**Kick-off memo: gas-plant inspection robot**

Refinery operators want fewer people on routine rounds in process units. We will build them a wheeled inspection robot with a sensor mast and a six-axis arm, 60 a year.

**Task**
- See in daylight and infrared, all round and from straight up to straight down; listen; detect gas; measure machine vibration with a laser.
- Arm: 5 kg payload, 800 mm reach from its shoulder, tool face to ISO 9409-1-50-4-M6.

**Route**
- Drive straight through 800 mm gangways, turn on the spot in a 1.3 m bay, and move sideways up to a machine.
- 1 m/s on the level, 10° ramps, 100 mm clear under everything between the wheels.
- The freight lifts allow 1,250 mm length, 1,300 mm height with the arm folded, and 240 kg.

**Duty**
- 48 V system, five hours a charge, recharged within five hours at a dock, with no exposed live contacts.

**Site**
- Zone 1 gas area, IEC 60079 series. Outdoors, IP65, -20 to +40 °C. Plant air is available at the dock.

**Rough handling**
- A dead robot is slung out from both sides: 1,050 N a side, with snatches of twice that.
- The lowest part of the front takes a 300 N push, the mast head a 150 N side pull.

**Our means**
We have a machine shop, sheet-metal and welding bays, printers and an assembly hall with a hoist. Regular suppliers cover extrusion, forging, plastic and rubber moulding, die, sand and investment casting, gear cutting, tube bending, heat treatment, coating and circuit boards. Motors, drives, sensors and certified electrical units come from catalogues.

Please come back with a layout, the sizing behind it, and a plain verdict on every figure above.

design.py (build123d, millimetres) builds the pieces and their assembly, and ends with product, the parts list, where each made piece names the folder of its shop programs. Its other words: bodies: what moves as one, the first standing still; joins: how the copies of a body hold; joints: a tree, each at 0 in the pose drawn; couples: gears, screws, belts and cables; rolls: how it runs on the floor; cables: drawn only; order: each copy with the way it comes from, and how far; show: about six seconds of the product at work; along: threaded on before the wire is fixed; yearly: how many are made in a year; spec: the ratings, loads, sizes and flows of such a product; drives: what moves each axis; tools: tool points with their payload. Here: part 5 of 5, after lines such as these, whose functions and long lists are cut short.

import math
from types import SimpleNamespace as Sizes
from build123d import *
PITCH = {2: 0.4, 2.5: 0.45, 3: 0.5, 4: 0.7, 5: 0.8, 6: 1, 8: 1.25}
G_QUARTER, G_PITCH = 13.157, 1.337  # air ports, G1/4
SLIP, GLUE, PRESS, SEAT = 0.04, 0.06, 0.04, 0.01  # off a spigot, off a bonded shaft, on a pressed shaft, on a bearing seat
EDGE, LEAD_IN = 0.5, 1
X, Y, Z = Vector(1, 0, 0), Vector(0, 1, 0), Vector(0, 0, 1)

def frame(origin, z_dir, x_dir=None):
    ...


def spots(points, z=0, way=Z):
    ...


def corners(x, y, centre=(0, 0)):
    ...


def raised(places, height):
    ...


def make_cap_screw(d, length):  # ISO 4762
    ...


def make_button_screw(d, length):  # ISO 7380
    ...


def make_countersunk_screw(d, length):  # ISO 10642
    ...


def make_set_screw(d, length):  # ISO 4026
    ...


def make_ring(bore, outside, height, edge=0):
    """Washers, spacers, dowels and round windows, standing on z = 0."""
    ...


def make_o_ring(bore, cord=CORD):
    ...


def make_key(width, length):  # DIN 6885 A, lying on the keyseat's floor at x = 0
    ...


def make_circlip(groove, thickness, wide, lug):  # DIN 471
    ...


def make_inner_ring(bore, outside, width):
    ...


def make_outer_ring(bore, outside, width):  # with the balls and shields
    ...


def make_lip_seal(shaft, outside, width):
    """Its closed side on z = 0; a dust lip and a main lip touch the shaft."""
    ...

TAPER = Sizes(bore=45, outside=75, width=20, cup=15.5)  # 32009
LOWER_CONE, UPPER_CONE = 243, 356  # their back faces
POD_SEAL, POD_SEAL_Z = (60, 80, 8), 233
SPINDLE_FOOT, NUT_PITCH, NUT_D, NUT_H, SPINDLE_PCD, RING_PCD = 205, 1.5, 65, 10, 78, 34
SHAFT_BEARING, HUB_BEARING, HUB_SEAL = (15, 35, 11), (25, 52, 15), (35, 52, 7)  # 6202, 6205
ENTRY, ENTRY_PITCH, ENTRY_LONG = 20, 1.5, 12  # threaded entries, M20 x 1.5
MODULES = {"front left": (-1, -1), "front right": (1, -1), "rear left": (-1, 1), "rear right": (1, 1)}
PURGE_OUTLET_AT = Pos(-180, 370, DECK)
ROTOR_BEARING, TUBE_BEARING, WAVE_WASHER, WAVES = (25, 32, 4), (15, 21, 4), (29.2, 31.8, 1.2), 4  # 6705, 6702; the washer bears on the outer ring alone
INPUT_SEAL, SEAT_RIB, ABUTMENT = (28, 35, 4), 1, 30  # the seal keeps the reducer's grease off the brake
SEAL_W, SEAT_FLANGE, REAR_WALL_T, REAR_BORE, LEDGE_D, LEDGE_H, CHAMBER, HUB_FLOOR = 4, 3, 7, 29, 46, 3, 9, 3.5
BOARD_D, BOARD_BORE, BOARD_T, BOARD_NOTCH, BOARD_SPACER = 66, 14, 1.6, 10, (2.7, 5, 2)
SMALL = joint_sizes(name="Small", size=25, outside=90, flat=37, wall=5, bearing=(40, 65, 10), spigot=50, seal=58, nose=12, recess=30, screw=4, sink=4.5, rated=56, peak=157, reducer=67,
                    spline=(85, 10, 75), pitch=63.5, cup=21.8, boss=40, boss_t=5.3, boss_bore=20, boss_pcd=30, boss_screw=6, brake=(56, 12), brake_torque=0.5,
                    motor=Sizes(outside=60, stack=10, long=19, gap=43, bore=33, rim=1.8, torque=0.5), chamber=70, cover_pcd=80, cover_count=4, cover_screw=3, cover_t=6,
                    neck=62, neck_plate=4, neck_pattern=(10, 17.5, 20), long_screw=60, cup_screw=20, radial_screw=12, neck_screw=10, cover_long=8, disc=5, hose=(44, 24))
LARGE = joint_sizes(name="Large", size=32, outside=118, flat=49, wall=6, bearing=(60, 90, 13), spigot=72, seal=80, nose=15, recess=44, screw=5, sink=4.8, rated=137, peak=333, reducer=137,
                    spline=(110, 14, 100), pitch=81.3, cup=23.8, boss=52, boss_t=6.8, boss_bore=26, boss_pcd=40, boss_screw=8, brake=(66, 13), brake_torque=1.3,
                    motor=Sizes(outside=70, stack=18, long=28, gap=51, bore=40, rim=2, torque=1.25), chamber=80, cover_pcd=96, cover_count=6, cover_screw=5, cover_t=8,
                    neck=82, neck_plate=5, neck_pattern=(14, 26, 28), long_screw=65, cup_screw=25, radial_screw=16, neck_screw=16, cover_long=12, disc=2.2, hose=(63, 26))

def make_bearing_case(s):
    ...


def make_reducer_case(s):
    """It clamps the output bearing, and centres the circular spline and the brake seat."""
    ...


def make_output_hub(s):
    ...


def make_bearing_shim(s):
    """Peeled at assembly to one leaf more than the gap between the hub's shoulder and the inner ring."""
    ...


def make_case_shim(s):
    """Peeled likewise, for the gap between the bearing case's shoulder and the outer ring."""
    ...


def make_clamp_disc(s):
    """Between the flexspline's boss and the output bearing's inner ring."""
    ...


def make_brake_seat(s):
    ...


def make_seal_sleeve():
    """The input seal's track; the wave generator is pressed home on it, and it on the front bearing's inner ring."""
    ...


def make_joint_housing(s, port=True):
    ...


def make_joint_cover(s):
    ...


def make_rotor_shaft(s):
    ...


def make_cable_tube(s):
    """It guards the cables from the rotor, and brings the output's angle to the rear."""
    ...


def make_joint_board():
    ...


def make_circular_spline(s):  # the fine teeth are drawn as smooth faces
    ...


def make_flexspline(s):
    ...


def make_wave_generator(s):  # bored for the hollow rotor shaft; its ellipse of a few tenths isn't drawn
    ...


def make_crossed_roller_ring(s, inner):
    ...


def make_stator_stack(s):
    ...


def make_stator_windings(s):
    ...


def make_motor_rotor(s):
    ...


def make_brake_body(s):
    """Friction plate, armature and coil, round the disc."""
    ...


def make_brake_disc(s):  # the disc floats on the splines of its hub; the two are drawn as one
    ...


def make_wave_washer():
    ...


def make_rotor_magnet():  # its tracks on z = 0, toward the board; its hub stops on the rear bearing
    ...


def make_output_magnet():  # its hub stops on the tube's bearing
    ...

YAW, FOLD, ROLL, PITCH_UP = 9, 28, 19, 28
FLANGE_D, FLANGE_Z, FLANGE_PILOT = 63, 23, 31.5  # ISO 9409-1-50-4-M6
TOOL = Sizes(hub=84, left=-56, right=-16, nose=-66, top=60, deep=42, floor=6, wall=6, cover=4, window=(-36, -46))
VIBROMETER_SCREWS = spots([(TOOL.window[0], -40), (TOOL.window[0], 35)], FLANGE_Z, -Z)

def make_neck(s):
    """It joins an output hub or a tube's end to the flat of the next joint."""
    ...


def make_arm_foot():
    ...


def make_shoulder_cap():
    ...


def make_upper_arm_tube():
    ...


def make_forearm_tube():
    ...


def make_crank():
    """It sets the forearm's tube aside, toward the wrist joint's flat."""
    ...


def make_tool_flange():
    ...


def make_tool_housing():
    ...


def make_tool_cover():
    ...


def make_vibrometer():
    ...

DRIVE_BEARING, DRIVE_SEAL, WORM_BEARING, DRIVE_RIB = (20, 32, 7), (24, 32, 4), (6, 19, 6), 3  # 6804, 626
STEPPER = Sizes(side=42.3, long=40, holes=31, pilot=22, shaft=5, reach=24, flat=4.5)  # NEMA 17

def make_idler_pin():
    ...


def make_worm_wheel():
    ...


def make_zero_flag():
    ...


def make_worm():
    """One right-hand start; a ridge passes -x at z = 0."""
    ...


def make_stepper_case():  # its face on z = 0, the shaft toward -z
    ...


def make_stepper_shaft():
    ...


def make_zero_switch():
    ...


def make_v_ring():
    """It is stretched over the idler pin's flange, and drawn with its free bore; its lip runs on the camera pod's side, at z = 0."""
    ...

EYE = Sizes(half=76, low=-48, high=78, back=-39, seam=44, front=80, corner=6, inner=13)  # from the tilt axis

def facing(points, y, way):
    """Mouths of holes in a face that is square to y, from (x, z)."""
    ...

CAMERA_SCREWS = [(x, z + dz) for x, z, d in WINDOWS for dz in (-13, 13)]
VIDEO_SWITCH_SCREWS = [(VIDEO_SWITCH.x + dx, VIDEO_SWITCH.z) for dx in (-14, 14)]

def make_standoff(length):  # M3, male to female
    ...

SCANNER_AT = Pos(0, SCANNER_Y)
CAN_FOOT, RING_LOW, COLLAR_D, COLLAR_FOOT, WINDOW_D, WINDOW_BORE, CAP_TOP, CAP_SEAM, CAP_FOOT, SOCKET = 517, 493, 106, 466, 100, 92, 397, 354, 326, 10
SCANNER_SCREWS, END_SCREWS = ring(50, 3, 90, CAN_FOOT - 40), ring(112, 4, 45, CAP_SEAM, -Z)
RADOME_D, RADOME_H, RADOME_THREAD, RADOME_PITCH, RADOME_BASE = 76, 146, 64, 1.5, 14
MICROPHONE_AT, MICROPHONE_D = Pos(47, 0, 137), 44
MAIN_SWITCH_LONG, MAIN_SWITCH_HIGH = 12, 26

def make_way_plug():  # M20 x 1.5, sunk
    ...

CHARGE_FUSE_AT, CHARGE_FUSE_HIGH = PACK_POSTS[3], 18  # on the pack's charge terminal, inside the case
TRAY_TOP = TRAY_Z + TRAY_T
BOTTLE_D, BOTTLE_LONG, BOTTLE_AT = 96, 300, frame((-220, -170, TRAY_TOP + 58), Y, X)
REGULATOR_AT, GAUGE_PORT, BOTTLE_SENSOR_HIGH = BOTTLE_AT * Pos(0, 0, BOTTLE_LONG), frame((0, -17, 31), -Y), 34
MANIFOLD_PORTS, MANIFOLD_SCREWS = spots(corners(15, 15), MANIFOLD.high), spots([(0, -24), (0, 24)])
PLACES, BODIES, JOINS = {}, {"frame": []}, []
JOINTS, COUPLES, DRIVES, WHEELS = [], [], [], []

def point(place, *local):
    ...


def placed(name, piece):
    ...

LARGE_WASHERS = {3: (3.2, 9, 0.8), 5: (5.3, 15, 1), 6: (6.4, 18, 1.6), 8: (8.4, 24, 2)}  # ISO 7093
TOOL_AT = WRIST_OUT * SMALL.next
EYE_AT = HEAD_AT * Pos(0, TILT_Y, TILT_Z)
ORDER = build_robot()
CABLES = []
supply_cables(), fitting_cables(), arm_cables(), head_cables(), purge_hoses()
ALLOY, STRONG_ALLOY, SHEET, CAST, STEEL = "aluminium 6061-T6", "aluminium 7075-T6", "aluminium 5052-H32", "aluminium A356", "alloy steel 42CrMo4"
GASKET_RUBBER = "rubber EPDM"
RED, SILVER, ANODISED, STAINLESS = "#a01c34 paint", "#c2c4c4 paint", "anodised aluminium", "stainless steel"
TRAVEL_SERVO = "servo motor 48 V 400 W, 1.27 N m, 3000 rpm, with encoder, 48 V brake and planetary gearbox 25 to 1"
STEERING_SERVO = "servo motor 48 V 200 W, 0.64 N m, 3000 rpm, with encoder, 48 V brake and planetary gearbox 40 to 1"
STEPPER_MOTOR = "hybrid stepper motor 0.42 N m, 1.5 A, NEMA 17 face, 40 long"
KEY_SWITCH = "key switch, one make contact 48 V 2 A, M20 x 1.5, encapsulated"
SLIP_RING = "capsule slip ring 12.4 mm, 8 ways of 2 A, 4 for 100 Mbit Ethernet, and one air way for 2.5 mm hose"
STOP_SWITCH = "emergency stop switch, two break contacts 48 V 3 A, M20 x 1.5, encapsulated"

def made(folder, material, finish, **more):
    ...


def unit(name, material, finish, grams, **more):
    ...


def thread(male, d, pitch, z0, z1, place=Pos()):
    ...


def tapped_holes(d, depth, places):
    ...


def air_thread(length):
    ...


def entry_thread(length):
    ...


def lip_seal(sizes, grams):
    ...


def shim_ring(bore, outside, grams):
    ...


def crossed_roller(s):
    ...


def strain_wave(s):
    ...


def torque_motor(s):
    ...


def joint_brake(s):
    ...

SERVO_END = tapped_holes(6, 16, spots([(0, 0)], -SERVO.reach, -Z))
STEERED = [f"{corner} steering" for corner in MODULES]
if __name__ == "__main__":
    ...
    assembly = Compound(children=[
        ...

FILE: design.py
        *placed("Idler pin", make_idler_pin()),  # Idler pin
        *placed("Idler seal", make_v_ring()),  # Idler seal
        *placed("Trunnion bearing outer ring", make_outer_ring(*DRIVE_BEARING)),  # Trunnion bearing outer ring
        *placed("Trunnion bearing inner ring", make_inner_ring(*DRIVE_BEARING)),  # Trunnion bearing inner ring
        *placed("Trunnion seal", make_lip_seal(*DRIVE_SEAL)),  # Trunnion seal
        *placed("Worm bearing outer ring", make_outer_ring(*WORM_BEARING)),  # Worm bearing outer ring
        *placed("Worm bearing inner ring", make_inner_ring(*WORM_BEARING)),  # Worm bearing inner ring
        *placed("Worm wheel", make_worm_wheel()),  # Worm wheel
        *placed("Worm", make_worm()),  # Worm
        *placed("Stepper", make_stepper_case()),  # Stepper
        *placed("Stepper shaft", make_stepper_shaft()),  # Stepper shaft
        *placed("Zero switch", make_zero_switch()),  # Zero switch
        *placed("Zero flag", make_zero_flag()),  # Zero flag
        *placed("Arm foot", make_arm_foot()),  # Arm foot
        *placed("Base housing", make_joint_housing(LARGE, port=False)),  # Base housing
        *placed("Small bearing case", make_bearing_case(SMALL)),  # Small bearing case
        *placed("Large bearing case", make_bearing_case(LARGE)),  # Large bearing case
        *placed("Small reducer case", make_reducer_case(SMALL)),  # Small reducer case
        *placed("Large reducer case", make_reducer_case(LARGE)),  # Large reducer case
        *placed("Small joint housing", make_joint_housing(SMALL)),  # Small joint housing
        *placed("Large joint housing", make_joint_housing(LARGE)),  # Large joint housing
        *placed("Small joint cover", make_joint_cover(SMALL)),  # Small joint cover
        *placed("Large joint cover", make_joint_cover(LARGE)),  # Large joint cover
        *placed("Small neck", make_neck(SMALL)),  # Small neck
        *placed("Large neck", make_neck(LARGE)),  # Large neck
        *placed("Small output hub", make_output_hub(SMALL)),  # Small output hub
        *placed("Large output hub", make_output_hub(LARGE)),  # Large output hub
        *placed("Small clamp disc", make_clamp_disc(SMALL)),  # Small clamp disc
        *placed("Large clamp disc", make_clamp_disc(LARGE)),  # Large clamp disc
        *placed("Small bearing shim", make_bearing_shim(SMALL)),  # Small bearing shim
        *placed("Large bearing shim", make_bearing_shim(LARGE)),  # Large bearing shim
        *placed("Small case shim", make_case_shim(SMALL)),  # Small case shim
        *placed("Large case shim", make_case_shim(LARGE)),  # Large case shim
        *placed("Small brake seat", make_brake_seat(SMALL)),  # Small brake seat
        *placed("Large brake seat", make_brake_seat(LARGE)),  # Large brake seat
        *placed("Small rotor shaft", make_rotor_shaft(SMALL)),  # Small rotor shaft
        *placed("Large rotor shaft", make_rotor_shaft(LARGE)),  # Large rotor shaft
        *placed("Seal sleeve", make_seal_sleeve()),  # Seal sleeve
        *placed("Input seal", make_lip_seal(*INPUT_SEAL)),  # Input seal
        *placed("Small cable tube", make_cable_tube(SMALL)),  # Small cable tube
        *placed("Large cable tube", make_cable_tube(LARGE)),  # Large cable tube
        *placed("Small output seal", make_lip_seal(SMALL.spigot - SLIP, SMALL.seal, SEAL_W)),  # Small output seal
        *placed("Large output seal", make_lip_seal(LARGE.spigot - SLIP, LARGE.seal, SEAL_W)),  # Large output seal
        *placed("Small output bearing outer ring", make_crossed_roller_ring(SMALL, inner=False)),  # Small output bearing outer ring
        *placed("Large output bearing outer ring", make_crossed_roller_ring(LARGE, inner=False)),  # Large output bearing outer ring
        *placed("Small output bearing inner ring", make_crossed_roller_ring(SMALL, inner=True)),  # Small output bearing inner ring
        *placed("Large output bearing inner ring", make_crossed_roller_ring(LARGE, inner=True)),  # Large output bearing inner ring
        *placed("Small circular spline", make_circular_spline(SMALL)),  # Small circular spline
        *placed("Large circular spline", make_circular_spline(LARGE)),  # Large circular spline
        *placed("Small flexspline", make_flexspline(SMALL)),  # Small flexspline
        *placed("Large flexspline", make_flexspline(LARGE)),  # Large flexspline
        *placed("Small wave generator", make_wave_generator(SMALL)),  # Small wave generator
        *placed("Large wave generator", make_wave_generator(LARGE)),  # Large wave generator
        *placed("Small stator", make_stator_stack(SMALL)),  # Small stator
        *placed("Large stator", make_stator_stack(LARGE)),  # Large stator
        *placed("Small stator windings", make_stator_windings(SMALL)),  # Small stator windings
        *placed("Large stator windings", make_stator_windings(LARGE)),  # Large stator windings
        *placed("Small motor rotor", make_motor_rotor(SMALL)),  # Small motor rotor
        *placed("Large motor rotor", make_motor_rotor(LARGE)),  # Large motor rotor
        *placed("Small brake", make_brake_body(SMALL)),  # Small brake
        *placed("Large brake", make_brake_body(LARGE)),  # Large brake
        *placed("Small brake disc", make_brake_disc(SMALL)),  # Small brake disc
        *placed("Large brake disc", make_brake_disc(LARGE)),  # Large brake disc
        *placed("Rotor bearing outer ring", make_outer_ring(*ROTOR_BEARING)),  # Rotor bearing outer ring
        *placed("Rotor bearing inner ring", make_inner_ring(*ROTOR_BEARING)),  # Rotor bearing inner ring
        *placed("Tube bearing outer ring", make_outer_ring(*TUBE_BEARING)),  # Tube bearing outer ring
        *placed("Tube bearing inner ring", make_inner_ring(*TUBE_BEARING)),  # Tube bearing inner ring
        *placed("Wave washer", make_wave_washer()),  # Wave washer
        *placed("Rotor magnet ring", make_rotor_magnet()),  # Rotor magnet ring
        *placed("Output magnet ring", make_output_magnet()),  # Output magnet ring
        *placed("Joint board", make_joint_board()),  # Joint board
        *placed("Board spacer", make_ring(*BOARD_SPACER)),  # Board spacer
        *placed("Shoulder cap", make_shoulder_cap()),  # Shoulder cap
        *placed("Upper arm tube", make_upper_arm_tube()),  # Upper arm tube
        *placed("Crank", make_crank()),  # Crank
        *placed("Way plug", make_way_plug()),  # Way plug
        *placed("Forearm tube", make_forearm_tube()),  # Forearm tube
        *placed("Tool flange", make_tool_flange()),  # Tool flange
        *placed("Tool housing", make_tool_housing()),  # Tool housing

        *placed("Tool cover", make_tool_cover()),  # Tool cover
        *placed("Laser window", make_ring(0, 18, 2)),  # Laser window
        *placed("Vibrometer", make_vibrometer()),  # Vibrometer
        *placed("Circlip 20", make_circlip(19, 1.2, 2.6, 4)),  # Circlip 20
        *placed("Button screw M3x8", make_button_screw(3, 8)),  # Button screw M3x8
        *placed("Button screw M3x10", make_button_screw(3, 10)),  # Button screw M3x10
        *placed("Button screw M4x10", make_button_screw(4, 10)),  # Button screw M4x10
        *placed("Button screw M6x20", make_button_screw(6, 20)),  # Button screw M6x20
        *placed("Button screw M8x16", make_button_screw(8, 16)),  # Button screw M8x16
        *placed("Cap screw M2.5x8", make_cap_screw(2.5, 8)),  # Cap screw M2.5x8
        *placed("Cap screw M3x6", make_cap_screw(3, 6)),  # Cap screw M3x6
        *placed("Cap screw M3x8", make_cap_screw(3, 8)),  # Cap screw M3x8
        *placed("Cap screw M3x10", make_cap_screw(3, 10)),  # Cap screw M3x10
        *placed("Cap screw M3x12", make_cap_screw(3, 12)),  # Cap screw M3x12
        *placed("Cap screw M4x8", make_cap_screw(4, 8)),  # Cap screw M4x8
        *placed("Cap screw M4x10", make_cap_screw(4, 10)),  # Cap screw M4x10
        *placed("Cap screw M4x12", make_cap_screw(4, 12)),  # Cap screw M4x12
        *placed("Cap screw M4x16", make_cap_screw(4, 16)),  # Cap screw M4x16
        *placed("Cap screw M4x25", make_cap_screw(4, 25)),  # Cap screw M4x25
        *placed("Cap screw M4x30", make_cap_screw(4, 30)),  # Cap screw M4x30
        *placed("Cap screw M4x35", make_cap_screw(4, 35)),  # Cap screw M4x35
        *placed("Cap screw M4x60", make_cap_screw(4, 60)),  # Cap screw M4x60
        *placed("Cap screw M5x12", make_cap_screw(5, 12)),  # Cap screw M5x12
        *placed("Cap screw M5x16", make_cap_screw(5, 16)),  # Cap screw M5x16
        *placed("Cap screw M5x20", make_cap_screw(5, 20)),  # Cap screw M5x20
        *placed("Cap screw M5x55", make_cap_screw(5, 55)),  # Cap screw M5x55
        *placed("Cap screw M5x65", make_cap_screw(5, 65)),  # Cap screw M5x65
        *placed("Cap screw M6x12", make_cap_screw(6, 12)),  # Cap screw M6x12
        *placed("Cap screw M6x16", make_cap_screw(6, 16)),  # Cap screw M6x16
        *placed("Cap screw M6x20", make_cap_screw(6, 20)),  # Cap screw M6x20
        *placed("Cap screw M6x25", make_cap_screw(6, 25)),  # Cap screw M6x25
        *placed("Cap screw M6x30", make_cap_screw(6, 30)),  # Cap screw M6x30
        *placed("Cap screw M8x16", make_cap_screw(8, 16)),  # Cap screw M8x16
        *placed("Cap screw M8x20", make_cap_screw(8, 20)),  # Cap screw M8x20
        *placed("Cap screw M8x25", make_cap_screw(8, 25)),  # Cap screw M8x25
        *placed("Cap screw M8x30", make_cap_screw(8, 30)),  # Cap screw M8x30
        *placed("Cap screw M8x50", make_cap_screw(8, 50)),  # Cap screw M8x50
        *placed("Countersunk screw M3x10", make_countersunk_screw(3, 10)),  # Countersunk screw M3x10
        *placed("Countersunk screw M3x12", make_countersunk_screw(3, 12)),  # Countersunk screw M3x12
        *placed("Countersunk screw M4x10", make_countersunk_screw(4, 10)),  # Countersunk screw M4x10
        *placed("Countersunk screw M4x12", make_countersunk_screw(4, 12)),  # Countersunk screw M4x12
        *placed("Countersunk screw M5x10", make_countersunk_screw(5, 10)),  # Countersunk screw M5x10
        *placed("Countersunk screw M5x16", make_countersunk_screw(5, 16)),  # Countersunk screw M5x16
        *placed("Dowel 4x8", make_ring(0, 4, 8, EDGE)),  # Dowel 4x8
        *placed("Dowel 4x16", make_ring(0, 4, 16, EDGE)),  # Dowel 4x16
        *placed("Dowel 5x12", make_ring(0, 5, 12, EDGE)),  # Dowel 5x12
        *placed("Dowel 6x12", make_ring(0, 6, 12, EDGE)),  # Dowel 6x12
        *placed("Key 4x12", make_key(4, 12)),  # Key 4x12
        *placed("Large washer M3", make_ring(*LARGE_WASHERS[3])),  # Large washer M3
        *placed("Large washer M5", make_ring(*LARGE_WASHERS[5])),  # Large washer M5
        *placed("Large washer M6", make_ring(*LARGE_WASHERS[6])),  # Large washer M6
        *placed("Large washer M8", make_ring(*LARGE_WASHERS[8])),  # Large washer M8
        *placed("O-ring 14", make_o_ring(14)),  # O-ring 14
        *placed("O-ring 26", make_o_ring(26)),  # O-ring 26
        *placed("O-ring 46", make_o_ring(46)),  # O-ring 46
        *placed("O-ring 56", make_o_ring(56)),  # O-ring 56
        *placed("O-ring 60", make_o_ring(60)),  # O-ring 60
        *placed("O-ring 66", make_o_ring(66)),  # O-ring 66
        *placed("O-ring 76", make_o_ring(76)),  # O-ring 76
        *placed("O-ring 92", make_o_ring(92)),  # O-ring 92
        *placed("O-ring 96", make_o_ring(96)),  # O-ring 96
        *placed("O-ring 116", make_o_ring(116)),  # O-ring 116
        *placed("Set screw M3x4", make_set_screw(3, 4)),  # Set screw M3x4
        *placed("Standoff 6", make_standoff(6)),  # Standoff 6
        *placed("Standoff 8", make_standoff(8)),  # Standoff 8
    ])

product = {
    "name": "Pressurised wheeled inspection robot",
    "yearly": 60,
    "pieces": {
        "Tub": made("tub", CAST, RED),
        "Lid": made("lid", CAST, SILVER),
        "Lid seal": unit("silicone O-ring cord 3.5, spliced to a ring", "silicone", "black rubber", 32),
        "Service cover": made("service_cover", SHEET, SILVER),
        "Service gasket": made("service_gasket", GASKET_RUBBER, "black rubber"),
        "Deck connector": unit("modular rectangular connector, latched pair: 4 coaxial, 3 Ethernet, 2 power, 36 signal and 3 pneumatic contacts", "PC", "dark grey plastic", 420),
        "Pod": made("pod", ALLOY, RED),
        "Carrier": made("carrier", CAST, RED),
        "Spindle": made("spindle", STEEL, "zinc steel", threads=[thread(True, TAPER.bore, NUT_PITCH, UPPER_CONE - 1, UPPER_CONE + NUT_H + EDGE)]),
        "Lock nut": unit("bearing lock nut KM 9, M45 x 1.5, self-locking", "steel", "steel", 120, threads=[thread(False, TAPER.bore, NUT_PITCH, 0, NUT_H)]),
        "Steering bearing outer ring": unit("taper roller bearing 32009, 45 x 75 x 20", "steel", "steel", 115),
        "Steering bearing inner ring": unit("taper roller bearing 32009, 45 x 75 x 20", "steel", "steel", 225),
        "Pod seal": lip_seal(POD_SEAL, 39),
        "Hub cartridge": made("hub_cartridge", ALLOY, RED),
        "Hub bearing outer ring": {"bought": "BEARING 6205"},
        "Hub bearing inner ring": {"bought": "BEARING 6205"},
        "Hub seal": lip_seal(HUB_SEAL, 18),
        "Hub spacer": made("hub_spacer", STEEL, "steel"),
        "Axle": made("axle", STEEL, "zinc steel"),
        "Bevel wheel": unit("straight bevel gear, module 2, 30 teeth, hexagon bore 17, case-hardened", "steel", "steel", 175),
        "Bevel pinion": unit("straight bevel pinion, module 2, 15 teeth, hexagon bore 11, case-hardened", "steel", "steel", 46),
        "Drive shaft": made("drive_shaft", STEEL, "steel"),
        "Shaft bearing outer ring": {"bought": "BEARING 6202"},
        "Shaft bearing inner ring": {"bought": "BEARING 6202"},
        "Rim": made("rim", ALLOY, "aluminium"),
        "Tyre": made("tyre", "rubber NR", "#2c2f33 rubber"),
        "Steering plate": made("steering_plate", ALLOY, "aluminium"),
        "Steering ring": made("steering_ring", STEEL, "steel"),
        "Steering pinion": made("steering_pinion", STEEL, "steel"),
        "Steering seat": made("steering_seat", ALLOY, "aluminium"),
        "Steering magnet": unit("absolute encoder magnet ring 84 x 98 x 3", "steel", "dark grey plastic", 35),
        "Stop pin": unit("hardened oversize dowel pin 6.02 x 16, 60 HRC", "steel", "steel", 3.5),
        "Steering reader": unit("absolute magnetic encoder read head, 18 bit, 5 V", "FR4", "green plastic", 3),
        "Travel servo": unit(TRAVEL_SERVO, "steel", "black paint", 2550),
        "Travel servo output": unit(TRAVEL_SERVO, "steel", "steel", 220, threads=SERVO_END),
        "Steering servo": unit(STEERING_SERVO, "steel", "black paint", 2250),
        "Steering servo output": unit(STEERING_SERVO, "steel", "steel", 220, threads=SERVO_END),
        "Tray": made("tray", SHEET, "aluminium"),
        "Battery case": made("battery_case", CAST, "aluminium"),
        "Battery seal": unit("silicone O-ring cord 3.5, spliced to a ring 970 long", "silicone", "black rubber", 12),
        "Battery lid": made("battery_lid", ALLOY, "aluminium"),
        "Battery breather": unit("flameproof breather M20 x 1.5, sintered flame arrester, with 10 mm hose union", STAINLESS, STAINLESS, 75, threads=[entry_thread(12)]),
        "Breather outlet": unit("exhaust port G1/4 with rain cap and 10 mm hose union", STAINLESS, STAINLESS, 40, threads=[air_thread(12)]),
        "Battery pack": unit("LiFePO4 battery pack 48 V 40 Ah with BMS, 200 W heating film with thermal cut-out, fed from the charge terminal until the cells are at 5 C, thermistor, shunt, isolated CAN port, 60 A fuse, cut-off for load and charge terminals, and an intrinsically safe 12 V output and enable loop",
                             "ABS", "#2456a8 plastic", 17200, threads=tapped_holes(6, 10, [CHARGE_FUSE_AT])),
        "Charge fuse": unit("terminal fuse 58 V 15 A on an M6 stud", "PA6", "black plastic", 20, threads=[thread(True, 6, PITCH[6], 0, -8)]),
        "Battery pad": unit("foam pad 220 x 85 x 16, self-adhesive", "foam", "black rubber", 27),
        "Lower battery band": unit("foam strip 40 x 10, self-adhesive", "foam", "black rubber", 40),
        "Upper battery band": unit("foam strip 40 x 16, self-adhesive", "foam", "black rubber", 66),
        "Computer": unit("fanless industrial computer 12 V 45 W with Wi-Fi, 5G, Bluetooth, Ethernet, CAN, RS-485, audio and analogue inputs", "aluminium", "dark grey paint", 1500),
        "Arm controller": unit("arm motion controller 24 V 10 W, terminated CAN, with 48 V feed-through", "aluminium", "dark grey paint", 600),
        "Servo drive": unit("two-axis servo drive 48 V, 2 x 15 A, 30 A peak, CAN, 24 V two-channel safe torque off, two brake outputs", "aluminium", "black paint", 620),
        "Converter 24 V": unit("DC converter 48 V to 24 V 8 A, isolated", "aluminium", "aluminium", 260),
        "Converter 12 V": unit("DC converter 48 V to 12 V 12 A, isolated", "aluminium", "aluminium", 260),
        "Network switch": unit("Ethernet switch, 8 ports, 12 V 5 W", "aluminium", "#2456a8 paint", 380),
        "Purge controller": unit("purge controller Ex px, intrinsically safe, 12 V 0.5 W: four flow inputs, purge timer, latching trip, two enable loops, isolated status output", "PC", "#3c8ad0 plastic", 350),
        "Safety controller": unit("safety controller PL e, 24 V 4 W: two-channel stop input, monitored reset, contactor feedback, timed relay outputs 60 V 6 A", "PC", "#e6c01e plastic", 330),
        "Sensor terminals": unit("terminal block 24 V, 8 ways, two fused 0.5 A", "PA6", "dark grey plastic", 110),
        "Fuse block": unit("fuse block 58 V 100 A with return bar: five ways 20 A, one way 10 A", "PA6", "black plastic", 240),
        "Contactor": unit("DC contactor 48 V 100 A, coil 24 V 3 W, with mirror contact", "PA6", "black plastic", 320),
        "Control fuse": unit("fuse holder with DC cartridge fuse 10 x 38, 8 A", "PA6", "black plastic", 55),
        "Inertial sensor": unit("inertial measuring unit, 9 axes, 12 V, CAN", "aluminium", "orange paint", 60),
        "Breaker 12 V": unit("electronic fuse module 12 V, four ways: 8 A, 1 A, 2 A, 2 A; it resets when the supply returns", "PA6", "dark grey plastic", 70),
        "Brake chopper": unit("shunt regulator for 48 V drives, opens at 57 V, with 2200 uF and 3.3 ohm resistor for 17 A, 500 J a stop, and thermal cut-out", "aluminium", "black paint", 380),
        "Purge manifold": unit("air manifold block, 6 mm hose union to four G1/4 ports", "aluminium", "aluminium", 165, threads=[thread(False, G_QUARTER, G_PITCH, 0, -12, port) for port in MANIFOLD_PORTS]),
        "Flow switch": unit("air flow switch G1/4 with needle valve and hose union, reed contact closes at 5 l/min", "brass", "nickel", 80, threads=[air_thread(10)]),
        "Purge throttle": unit("fixed throttle G1/4 with 6 mm hose union, 50 l/min at 2 bar", "brass", "nickel", 35, threads=[air_thread(10)]),
        "Power board": made("power_board", "FR4", "green plastic"),
        "Air bottle": unit("air bottle 1.7 l, 30 bar, G1/4", "aluminium", "aluminium", 1050, threads=[thread(False, G_QUARTER, G_PITCH, BOTTLE_LONG, BOTTLE_LONG - 14)]),
        "Bottle clamp": unit("bottle clamp 96 with foot", "stainless steel", "stainless steel", 190),
        "Regulator": unit("pressure regulator G1/4, 30 bar to 5 mbar, with fill port, gauge port and burst disc", "brass", "brass", 380, threads=[air_thread(10), thread(False, G_QUARTER, G_PITCH, 0, -12, GAUGE_PORT)]),
        "Bottle sensor": unit("pressure transmitter G1/4, 0 to 40 bar, 4 to 20 mA", STAINLESS, STAINLESS, 60, threads=[air_thread(10)]),
        "Fill valve": unit("air fill valve G1/4, 30 bar, self-closing, with cap and 6 mm hose union", STAINLESS, STAINLESS, 55, threads=[air_thread(12)]),
        "Purge valve": unit("purge inlet coupling G1/4, self-sealing, with 6 mm hose union", STAINLESS, STAINLESS, 70, threads=[air_thread(12)]),
        "Purge outlet": unit("purge outlet valve M20 x 1.5, opens at 120 mbar, with flow switch and spark arrester", STAINLESS, STAINLESS, 130, threads=[entry_thread(12)]),
        "Relief valve": unit("relief valve G1/4, 150 mbar, with spark arrester", STAINLESS, STAINLESS, 85, threads=[air_thread(12)]),
        "Pressure switch": unit("differential pressure switch G1/4, 50 Pa, 48 V 2 A", STAINLESS, STAINLESS, 95, threads=[air_thread(12)]),
        "Beacon": unit("LED beacon 48 V 2 W, M20 x 1.5, encapsulated", "PC", "orange plastic", 45, threads=[entry_thread(12)]),
        "Main switch": unit(KEY_SWITCH, STAINLESS, STAINLESS, 80, threads=[entry_thread(MAIN_SWITCH_LONG)]),
        "Switch key": unit(KEY_SWITCH, "brass", "nickel", 14),
        "Reset button": unit("piezo push button 24 V, M20 x 1.5, encapsulated", STAINLESS, STAINLESS, 50, threads=[entry_thread(12)]),
        "Gland M20": unit("flameproof cable gland M20 x 1.5, cable 7 to 9 mm", "brass", "nickel", 62, threads=[entry_thread(12)]),
        "Gland M12": unit("sealing gland M12 x 1.5 for 5 mm cable, IP68", "brass", "nickel", 18, threads=[thread(True, 12, ENTRY_PITCH, 0, -ENTRY_LONG)]),
        "Bonded seal M6": unit("bonded seal M6, stainless ring with NBR lip", STAINLESS, STAINLESS, 0.35),
        "Bonded seal M8": unit("bonded seal M8, stainless ring with NBR lip", STAINLESS, STAINLESS, 0.6),
        "Bonded seal M12": unit("bonded seal M12, stainless ring with NBR lip", STAINLESS, STAINLESS, 1.1),
        "Bonded seal M20": unit("bonded seal M20, stainless ring with NBR lip", STAINLESS, STAINLESS, 2.4),
        "Bonded seal quarter inch": unit("bonded seal G1/4, stainless ring with NBR lip", STAINLESS, STAINLESS, 2.1),
        "Charger frame": made("charger_frame", ALLOY, "black paint"),
        "Charger coil": unit("wireless charging receiver 48 V 10 A, coil on ferrite, potted Ex mb with 15 A fuse and an intrinsically safe enable input", "copper", "copper", 1400),
        "Charger grommet": unit("sealing grommet IP67 for a 12 mm hole and 7 mm cable", "rubber EPDM", "black rubber", 0.7),
        "Loop grommet": unit("sealing grommet IP67 for a 12 mm hole and 5 mm cable", "rubber EPDM", "black rubber", 0.9),
        "Glazing tape": unit("double-sided foam glazing tape 5.5 x 1", "foam", "black rubber", 3),
        "Charger glass": unit("toughened glass 267 x 217 x 6, black", "glass", "black glass", 860),
        "Charger hood": made("charger_hood", SHEET, "aluminium"),
        "Charger spacer": unit("aluminium spacer 8 x 18 x 10", "aluminium", "aluminium", 5.5),
        "Rail": made("rail", ALLOY, ANODISED),
        "Rail post": made("rail_post", ALLOY, ANODISED),
        "Radome base": made("radome_base", ALLOY, "aluminium", threads=[thread(True, RADOME_THREAD, RADOME_PITCH, 0, RADOME_BASE)]),
        "Radome": made("radome", "acetal (POM)", "white plastic", threads=[thread(False, RADOME_THREAD, RADOME_PITCH, 0, 18)]),
        "Antenna": unit("rod antenna, 0.7 to 6 GHz, with lead", "ABS", "black plastic", 40),
        "Gas detector": unit("flameproof four-gas detector 24 V 3 W (H2S, CO, O2, combustibles)", STAINLESS, SILVER, 2100),
        "Stand": made("stand", ALLOY, ANODISED),
        "Microphone holder": made("microphone_holder", ALLOY, ANODISED),
        "Microphone": unit("flameproof microphone 24 V", STAINLESS, STAINLESS, 420, threads=tapped_holes(4, 9, [frame((-MICROPHONE_D / 2, 0, 0), -X)])),
        "Stop switch": unit(STOP_SWITCH, "PA6", "#e6a01e plastic", 70, threads=[entry_thread(14)]),
        "Stop button": unit(STOP_SWITCH, "PA6", "#a01828 plastic", 15),
        "Nose foot": made("nose_foot", ALLOY, ANODISED),
        "Nose housing": made("nose_housing", ALLOY, ANODISED),
        "Nose gasket": made("nose_gasket", GASKET_RUBBER, "black rubber"),
        "Nose face": made("nose_face", ALLOY, ANODISED),
        "Lamp mask": made("lamp_mask", SHEET, "black paint"),
        "Hatch": made("hatch", SHEET, ANODISED),
        "Hood": made("hood", "PA12", "#e4e6e4 paint"),
        "Lamp": unit("LED lamp 12 V 3 W, sealed, 28 mm", "glass", "white plastic", 24),
        "Driving window": unit("toughened glass disc 28 x 4", "glass", "clear", 6),
        "Driving camera": unit("network camera module 1080p, wide angle, 12 V 3 W", "aluminium", "black paint", 70),
        "Scanner can": made("scanner_can", ALLOY, ANODISED),
        "Scanner collar": made("scanner_collar", ALLOY, ANODISED),
        "Scanner window": unit("infrared window tube 100 x 4 x 89, black", "PC", "black plastic", 118),
        "Scanner cap": made("scanner_cap", ALLOY, ANODISED),
        "Scanner end": made("scanner_end", ALLOY, ANODISED),
        "Laser scanner": unit("laser scanner, 16 lines, 12 V 9 W, Ethernet", "aluminium", "black paint", 620, threads=tapped_holes(4, 9, SCANNER_SCREWS)),
        "Mast foot": made("mast_foot", ALLOY, ANODISED),
        "Mast": made("mast", ALLOY, ANODISED),
        "Mast cap": made("mast_cap", ALLOY, ANODISED),
        "Head box": made("head_box", ALLOY, ANODISED),
        "Cable bush": unit("rubber cable bush 12 x 9", "rubber", "black rubber", 0.6),
        "Head gasket": made("head_gasket", GASKET_RUBBER, "black rubber"),
        "Head cover": made("head_cover", ALLOY, ANODISED),
        "Head board": made("head_board", "FR4", "green plastic"),
        "Locating dome": unit("infrared and Bluetooth locating sensor 12 V, M12 x 1", STAINLESS, "chrome", 95, threads=[thread(True, 12, 1, 0, -9)]),
        "Slip ring": unit(SLIP_RING, "PA6", "black plastic", 9),
        "Slip ring rotor": unit(SLIP_RING, "brass", "brass", 3),
        "Cheek": made("cheek", ALLOY, ANODISED),
        "Cheek cover": made("cheek_cover", SHEET, ANODISED),
        "Camera pod": made("camera_pod", ALLOY, ANODISED),
        "Camera gasket": made("camera_gasket", GASKET_RUBBER, "black rubber"),
        "Camera face": made("camera_face", ALLOY, ANODISED),
        "Window bezel": made("window_bezel", SHEET, ANODISED),
        "Zoom window": unit("toughened glass disc 44 x 3", "glass", "clear", 11),
        "Thermal window": unit("germanium window 30 x 3", "glass", "black glass", 11),
        "Zoom camera": unit("zoom camera block 1080p, 30 x, 12 V 5 W, Ethernet", "aluminium", "black paint", 290, threads=tapped_holes(4, 8, facing(CAMERA_SCREWS[:2], EYE.back + 5, -1))),
        "Thermal camera": unit("thermal camera 384 x 288 with lens, 12 V 2 W, Ethernet", "aluminium", "black paint", 130, threads=tapped_holes(4, 8, facing(CAMERA_SCREWS[2:], EYE.back + 5, -1))),
        "Camera network switch": unit("miniature Ethernet switch, 3 ports, 100 Mbit, 12 V 1 W", "aluminium", "#2456a8 paint", 45, threads=tapped_holes(4, 8, facing(VIDEO_SWITCH_SCREWS, EYE.back + 5, -1))),
        "Drive housing": made("drive_housing", ALLOY, "aluminium"),
        "Thrust plate": made("thrust_plate", SHEET, "aluminium"),
        "Trunnion": made("trunnion", STEEL, "zinc steel"),
        "Idler pin": made("idler_pin", STEEL, "zinc steel"),
        "Idler seal": unit("V-ring shaft seal VA 40, for 38 to 43, nbr", "rubber NBR", "black rubber", 3),
        "Trunnion bearing outer ring": {"bought": "BEARING 6804"},
        "Trunnion bearing inner ring": {"bought": "BEARING 6804"},
        "Trunnion seal": lip_seal(DRIVE_SEAL, 3),
        "Worm bearing outer ring": {"bought": "BEARING 626"},
        "Worm bearing inner ring": {"bought": "BEARING 626"},
        "Worm wheel": made("worm_wheel", "phosphor bronze", "bronze"),
        "Worm": made("worm", STEEL, "steel"),
        "Stepper": unit(STEPPER_MOTOR, "steel", "black paint", 280, threads=tapped_holes(3, 4.5, spots(corners(STEPPER.holes / 2, STEPPER.holes / 2), 0, -Z))),
        "Stepper shaft": unit(STEPPER_MOTOR, "steel", "steel", 9),
        "Zero switch": unit("flat inductive proximity switch 26 x 9 x 7, 2.5 mm, 12 V, lead at its end", "PA6", "black plastic", 4),
        "Zero flag": made("zero_flag", STEEL, "steel"),
        "Arm foot": made("arm_foot", ALLOY, ANODISED),
        "Base housing": made("base_housing", ALLOY, ANODISED),
        "Small bearing case": made("small_bearing_case", ALLOY, ANODISED),
        "Large bearing case": made("large_bearing_case", ALLOY, ANODISED),
        "Small reducer case": made("small_reducer_case", ALLOY, ANODISED),
        "Large reducer case": made("large_reducer_case", ALLOY, ANODISED),
        "Small joint housing": made("small_joint_housing", ALLOY, ANODISED),
        "Large joint housing": made("large_joint_housing", ALLOY, ANODISED),
        "Small joint cover": made("small_joint_cover", ALLOY, ANODISED),
        "Large joint cover": made("large_joint_cover", ALLOY, ANODISED),
        "Small neck": made("small_neck", ALLOY, ANODISED),
        "Large neck": made("large_neck", ALLOY, ANODISED),
        "Small output hub": made("small_output_hub", STRONG_ALLOY, "hard anodised aluminium"),
        "Large output hub": made("large_output_hub", STRONG_ALLOY, "hard anodised aluminium"),
        "Small clamp disc": made("small_clamp_disc", STRONG_ALLOY, "aluminium"),
        "Large clamp disc": made("large_clamp_disc", STRONG_ALLOY, "aluminium"),
        "Small bearing shim": shim_ring(SMALL.bearing[0], SMALL.spigot - 1, 1.1),
        "Large bearing shim": shim_ring(LARGE.bearing[0], LARGE.spigot - 1, 2),
        "Small case shim": shim_ring(SMALL.seal, SMALL.bearing[1] - 0.5, 1.1),
        "Large case shim": shim_ring(LARGE.seal, LARGE.bearing[1] - 0.5, 2.2),
        "Small brake seat": made("small_brake_seat", ALLOY, "aluminium"),
        "Large brake seat": made("large_brake_seat", ALLOY, "aluminium"),
        "Small rotor shaft": made("small_rotor_shaft", STEEL, "steel"),
        "Large rotor shaft": made("large_rotor_shaft", STEEL, "steel"),
        "Seal sleeve": made("seal_sleeve", STEEL, "steel"),
        "Input seal": lip_seal(INPUT_SEAL, 3),
        "Small cable tube": made("small_cable_tube", STRONG_ALLOY, "aluminium"),
        "Large cable tube": made("large_cable_tube", STRONG_ALLOY, "aluminium"),
        "Small output seal": lip_seal((SMALL.spigot, SMALL.seal, SEAL_W), 6),
        "Large output seal": lip_seal((LARGE.spigot, LARGE.seal, SEAL_W), 9),
        "Small output bearing outer ring": unit(crossed_roller(SMALL), "steel", "steel", 78),
        "Large output bearing outer ring": unit(crossed_roller(LARGE), "steel", "steel", 180),
        "Small output bearing inner ring": unit(crossed_roller(SMALL), "steel", "steel", 72),
        "Large output bearing inner ring": unit(crossed_roller(LARGE), "steel", "steel", 160),
        "Small circular spline": unit(strain_wave(SMALL), "steel", "steel", 210),
        "Large circular spline": unit(strain_wave(LARGE), "steel", "steel", 445),
        "Small flexspline": unit(strain_wave(SMALL), "steel", "steel", 84),
        "Large flexspline": unit(strain_wave(LARGE), "steel", "steel", 178),
        "Small wave generator": unit(strain_wave(SMALL), "steel", "steel", 126),
        "Large wave generator": unit(strain_wave(LARGE), "steel", "steel", 267),
        "Small stator": unit(torque_motor(SMALL), "steel", "steel", 68),
        "Large stator": unit(torque_motor(LARGE), "steel", "steel", 161),
        "Small stator windings": unit(torque_motor(SMALL), "copper", "copper", 70),
        "Large stator windings": unit(torque_motor(LARGE), "copper", "copper", 110),
        "Small motor rotor": unit(torque_motor(SMALL), "steel", "nickel", 54),
        "Large motor rotor": unit(torque_motor(LARGE), "steel", "nickel", 113),
        "Small brake": unit(joint_brake(SMALL), "steel", "blackened steel", 115),
        "Large brake": unit(joint_brake(LARGE), "steel", "blackened steel", 205),
        "Small brake disc": unit(joint_brake(SMALL), "steel", "steel", 22),
        "Large brake disc": unit(joint_brake(LARGE), "steel", "steel", 35),
        "Rotor bearing outer ring": unit("ball bearing 6705 2RS, 25 x 32 x 4", "steel", "steel", 4.5),
        "Rotor bearing inner ring": unit("ball bearing 6705 2RS, 25 x 32 x 4", "steel", "steel", 2.6),
        "Tube bearing outer ring": unit("ball bearing 6702, 15 x 21 x 4", "steel", "steel", 2.2),
        "Tube bearing inner ring": unit("ball bearing 6702, 15 x 21 x 4", "steel", "steel", 1.4),
        "Wave washer": unit("wave washer 29.2 x 31.8 x 0.4, four waves, 1.9 high when free", "spring steel", "steel", 0.4, flexible=True),
        "Rotor magnet ring": unit("nonius encoder magnet ring 44 mm, 32 pole pairs of 2 mm poles, on a hub, bore 25", "steel", "dark grey plastic", 20),
        "Output magnet ring": unit("nonius encoder magnet ring 29 mm, 32 pole pairs of 1.28 mm poles, on a hub, bore 15", "steel", "dark grey plastic", 6),
        "Joint board": made("joint_board", "FR4", "green plastic"),
        "Board spacer": unit("round spacer 2.7 x 5 x 2, stainless", STAINLESS, STAINLESS, 0.2),
        "Shoulder cap": made("shoulder_cap", ALLOY, ANODISED),
        "Upper arm tube": made("upper_arm_tube", ALLOY, ANODISED),
        "Crank": made("crank", ALLOY, ANODISED),
        "Way plug": unit("screw plug M20 x 1.5, hexagon socket", "aluminium", "aluminium", 6, threads=[thread(True, ENTRY, ENTRY_PITCH, -2, -11)]),
        "Forearm tube": made("forearm_tube", ALLOY, ANODISED),
        "Tool flange": made("tool_flange", ALLOY, ANODISED),
        "Tool housing": made("tool_housing", ALLOY, ANODISED),
        "Tool cover": made("tool_cover", ALLOY, ANODISED),
        "Laser window": unit("coated glass disc 18 x 2", "glass", "clear", 1.3),
        "Vibrometer": unit("laser vibrometer module 48 V 3 W, CAN, class 2", "aluminium", "black paint", 160, threads=tapped_holes(3, 8, raised(VIBROMETER_SCREWS, -TOOL.floor))),
        "Circlip 20": unit("shaft circlip DIN 471 20 x 1.2, groove 19 x 1.3", "spring steel", "blackened steel", 1.3, flexible=True),
        "Button screw M3x8": {"bought": "ISO7380 M3x8"},
        "Button screw M3x10": {"bought": "ISO7380 M3x10"},
        "Button screw M4x10": {"bought": "ISO7380 M4x10"},
        "Button screw M6x20": {"bought": "ISO7380 M6x20"},
        "Button screw M8x16": {"bought": "ISO7380 M8x16"},
        "Cap screw M2.5x8": {"bought": "ISO4762 M2.5x8"},
        "Cap screw M3x6": {"bought": "ISO4762 M3x6"},
        "Cap screw M3x8": {"bought": "ISO4762 M3x8"},
        "Cap screw M3x10": {"bought": "ISO4762 M3x10"},
        "Cap screw M3x12": {"bought": "ISO4762 M3x12"},
        "Cap screw M4x8": {"bought": "ISO4762 M4x8"},
        "Cap screw M4x10": {"bought": "ISO4762 M4x10"},
        "Cap screw M4x12": {"bought": "ISO4762 M4x12"},
        "Cap screw M4x16": {"bought": "ISO4762 M4x16"},
        "Cap screw M4x25": {"bought": "ISO4762 M4x25"},
        "Cap screw M4x30": {"bought": "ISO4762 M4x30"},
        "Cap screw M4x35": {"bought": "ISO4762 M4x35"},
        "Cap screw M4x60": {"bought": "ISO4762 M4x60"},
        "Cap screw M5x12": {"bought": "ISO4762 M5x12"},
        "Cap screw M5x16": {"bought": "ISO4762 M5x16"},
        "Cap screw M5x20": {"bought": "ISO4762 M5x20"},
        "Cap screw M5x55": {"bought": "ISO4762 M5x55"},
        "Cap screw M5x65": {"bought": "ISO4762 M5x65"},
        "Cap screw M6x12": {"bought": "ISO4762 M6x12"},
        "Cap screw M6x16": {"bought": "ISO4762 M6x16"},
        "Cap screw M6x20": {"bought": "ISO4762 M6x20"},
        "Cap screw M6x25": {"bought": "ISO4762 M6x25"},
        "Cap screw M6x30": {"bought": "ISO4762 M6x30"},
        "Cap screw M8x16": {"bought": "ISO4762 M8x16"},
        "Cap screw M8x20": {"bought": "ISO4762 M8x20"},
        "Cap screw M8x25": {"bought": "ISO4762 M8x25"},
        "Cap screw M8x30": {"bought": "ISO4762 M8x30"},
        "Cap screw M8x50": {"bought": "ISO4762 M8x50"},
        "Countersunk screw M3x10": {"bought": "ISO10642 M3x10"},
        "Countersunk screw M3x12": {"bought": "ISO10642 M3x12"},
        "Countersunk screw M4x10": {"bought": "ISO10642 M4x10"},
        "Countersunk screw M4x12": {"bought": "ISO10642 M4x12"},
        "Countersunk screw M5x10": {"bought": "ISO10642 M5x10"},
        "Countersunk screw M5x16": {"bought": "ISO10642 M5x16"},
        "Dowel 4x8": {"bought": "ISO2338 4x8"},
        "Dowel 4x16": {"bought": "ISO2338 4x16"},
        "Dowel 5x12": {"bought": "ISO2338 5x12"},
        "Dowel 6x12": {"bought": "ISO2338 6x12"},
        "Key 4x12": unit("feather key 4 x 4 x 12, round ends, C45", "steel", "steel", 1.4),
        "Large washer M3": unit("large washer ISO7093 M3, 9 x 0.8, zinc steel", "steel", "zinc steel", 0.3),
        "Large washer M5": unit("large washer ISO7093 M5, 15 x 1, zinc steel", "steel", "zinc steel", 1.2),
        "Large washer M6": unit("large washer ISO7093 M6, 18 x 1.6, zinc steel", "steel", "zinc steel", 2.8),
        "Large washer M8": unit("large washer ISO7093 M8, 24 x 2, zinc steel", "steel", "zinc steel", 6.2),
        "O-ring 14": {"bought": "ORING 14x2"},
        "O-ring 26": {"bought": "ORING 26x2"},
        "O-ring 46": {"bought": "ORING 46x2"},
        "O-ring 56": {"bought": "ORING 56x2"},
        "O-ring 60": {"bought": "ORING 60x2"},
        "O-ring 66": {"bought": "ORING 66x2"},
        "O-ring 76": {"bought": "ORING 76x2"},
        "O-ring 92": {"bought": "ORING 92x2"},
        "O-ring 96": {"bought": "ORING 96x2"},
        "O-ring 116": {"bought": "ORING 116x2"},
        "Set screw M3x4": {"bought": "ISO4026 M3x4"},
        "Standoff 6": unit("male-female hexagon standoff M3 x 6 + 4, brass", "brass", "brass", 1.2, threads=[thread(True, 3, PITCH[3], 0, -4), thread(False, 3, PITCH[3], 6, 0.5)]),
        "Standoff 8": unit("male-female hexagon standoff M3 x 8 + 4, brass", "brass", "brass", 1.5, threads=[thread(True, 3, PITCH[3], 0, -4), thread(False, 3, PITCH[3], 8, 0.5)]),
    },
    "bodies": BODIES,
    # Every screw is set with sealing thread locker, which also closes the through-tapped and countersunk holes; it is not listed as a join
    # Dowels, keys, lip seals and the crossed roller bearings' outer rings are drawn at nominal size; any oversize is their maker's
    "joins": JOINS,
    # The ranges are those of each joint alone; the controller keeps the arm clear of itself, the head and the deck's fittings.
    "joints": JOINTS,
    "couples": COUPLES,
    "drives": DRIVES,
    "tools": [{"on": "Tool flange-1", "at": point(TOOL_AT, 0, 0, FLANGE_Z), "payload_kg": 5}],
    "rolls": {"along": [0, -1, 0], "wheels": WHEELS},
    # Supply rails
    #   48 V: battery pack, 40 Ah, 54 V when full; 60 A fuse and cut-off in its flameproof case.
    #   48 V charge: receiver on the right wall (10 A, its own 15 A fuse) - lead of 2 x 1.5 mm2 - charge fuse (15 A) on the pack's terminal.
    #   Until the cells are at 5 C, the pack passes this supply to its heating film (200 W, 4.2 A) and not to the cells.
    #   48 V drives: pack - two contactors in series (100 A) - fuse block - four servo drives (20 A each) and the arm (10 A); all return by the block's bar.
    #   The brake chopper hangs on the fuse block (20 A), so it stays with the drives when the contactors open: it holds their rail at 57 V, and takes the 120 J of a full stop.
    #   48 V control: pack - control fuse (8 A) - power board - both converters, the beacon, and 10 ohm that charge the drives before the contactors close.
    #   24 V 8 A: converter - arm controller, safety controller, sensor terminals.
    #   12 V 12 A: converter - breaker - computer (8 A), network switch (1 A), head by the slip ring (2 A), steppers (2 A).
    #   12 V steppers: breaker - two contacts of the safety controller - slip ring - head board.
    # Loads and inputs
    #   Travel servo (400 W) and steering servo (200 W), each with brake and encoder, steering read head: that corner's servo drive, one cable each.
    #   Arm motors, brakes and both encoders: each joint's board; 48 V, return and the CAN bus run from board to board through the cable tubes.
    #   The bus ends in 120 ohm at the arm controller and at the last board, whose jumper is closed.
    #   Vibrometer: the last joint board. Pan and tilt steppers (1.5 A), zero switches, locating domes: head board, on the computer's RS-485.
    #   Zoom and thermal camera: 12 V from the head board; Ethernet by their own switch and the slip ring to the network switch.
    #   Driving camera, lamps, scanner, antennas, inertial sensor, bottle sensor: computer. Gas detector, microphone (both flameproof): sensor terminals.
    #   Stop button: two channels to the safety controller. It opens both contactors, the wheel drives' torque and the steppers' 12 V, and all brakes close;
    #   it closes them again only on the reset button, and only if both mirror contacts had closed.
    #   Key switch, two pressure switches, three branch flow switches, the outlet's flow switch: purge controller, on the pack's intrinsically safe output. After 12 minutes
    #   with all four flows proved it closes the enable loops of pack and charging receiver. A loss of pressure opens both until the next purge: the pack cuts off its
    #   load, charge and data terminals, and the receiver shorts its coil inside its potting.
    #   State of charge, cell temperature and current, the charging current too: the pack's CAN port to the computer. Purge controller's status: computer.
    #   Beacon: power board; it is lit while the pack is on.
    # Air
    #   Fill valve - hose - regulator's fill port - bottle (30 bar, topped up when its sensor asks). The regulator holds 5 mbar in tub, pods, arm, mast, head and front column.
    #   Purge air enters at the rear at 2 bar, and goes to the manifold. Hoses lead 7 l/min each, through a flow switch, to the tool, the camera pod (by the slip ring's air way)
    #   and the scanner end, and 50 l/min to the tub's front. All of it comes back through the body to the only outlet, which opens at 120 mbar and proves 60 l/min at 130.
    #   12 minutes change the body's air five times, and that of each branch (6 l at most) ten times; a blocked branch stops the timer. In service the body warms by 33 K before it loses air.
    #   Battery case - flame arrester - hose - outlet in the rear wall.
    "cables": CABLES,
    "order": ORDER,
    "show": [
        {"light": True, "move": {"roll": 500}, "seconds": 1},
        {"move": {"elbow": -70, **{joint: -36 * i * j for joint, (i, j) in zip(STEERED, MODULES.values())}}, "seconds": 1},
        {"move": {"shoulder": -40, "elbow": -100, "pan": 50, "tilt": 20}, "seconds": 0.8},
        {"move": {"base": -80, "forearm": ROLL, "wrist": 150, "tool": 90, "pan": 90, "tilt": -25}, "seconds": 1.2},
        {"move": {"shoulder": -20, "elbow": -130, "wrist": 100, "tool": -90, "pan": 180, "tilt": 45}, "seconds": 1.2},
        {"move": {"pan": 0, "tilt": 0}, "seconds": 0.8},
        {"move": {"base": 0, "shoulder": -20, "elbow": -80, "forearm": 0, "wrist": 0, "tool": 0, **{joint: 0 for joint in STEERED}}, "seconds": 1.2},
        {"move": {"shoulder": 0, "elbow": 0}, "seconds": 0.8},
    ],
    "spec": {"grams": 200000,
             "volts": 48, "ip": 65, "run_hours": 5,
             "flows": [{"of": "air", "bar": 0.13, "in": start, "out": point(PURGE_OUTLET_AT, 0, 0, -16), "bore": bore}  # the purge, from the hoses' ends
                       for start, bore in (([102, -345, TRAY_TOP + 10], 8), (point(SCANNER_AT, 0, 0, CAP_FOOT + 15), 2), (point(EYE_AT, 55, 0, 58), 1.5), (point(TOOL_AT, 0, 20, FLANGE_Z + 25), 2))],
             "loads": [{"on": "Rail-1", "newtons": 1050, "way": [0, 0, 1]},  # a dead robot is slung by its two rails
                       {"on": "Scanner end-1", "newtons": 300, "way": [0, 1, 0]}, {"on": "Head box-1", "newtons": 150, "way": [1, 0, 0]}]},
}
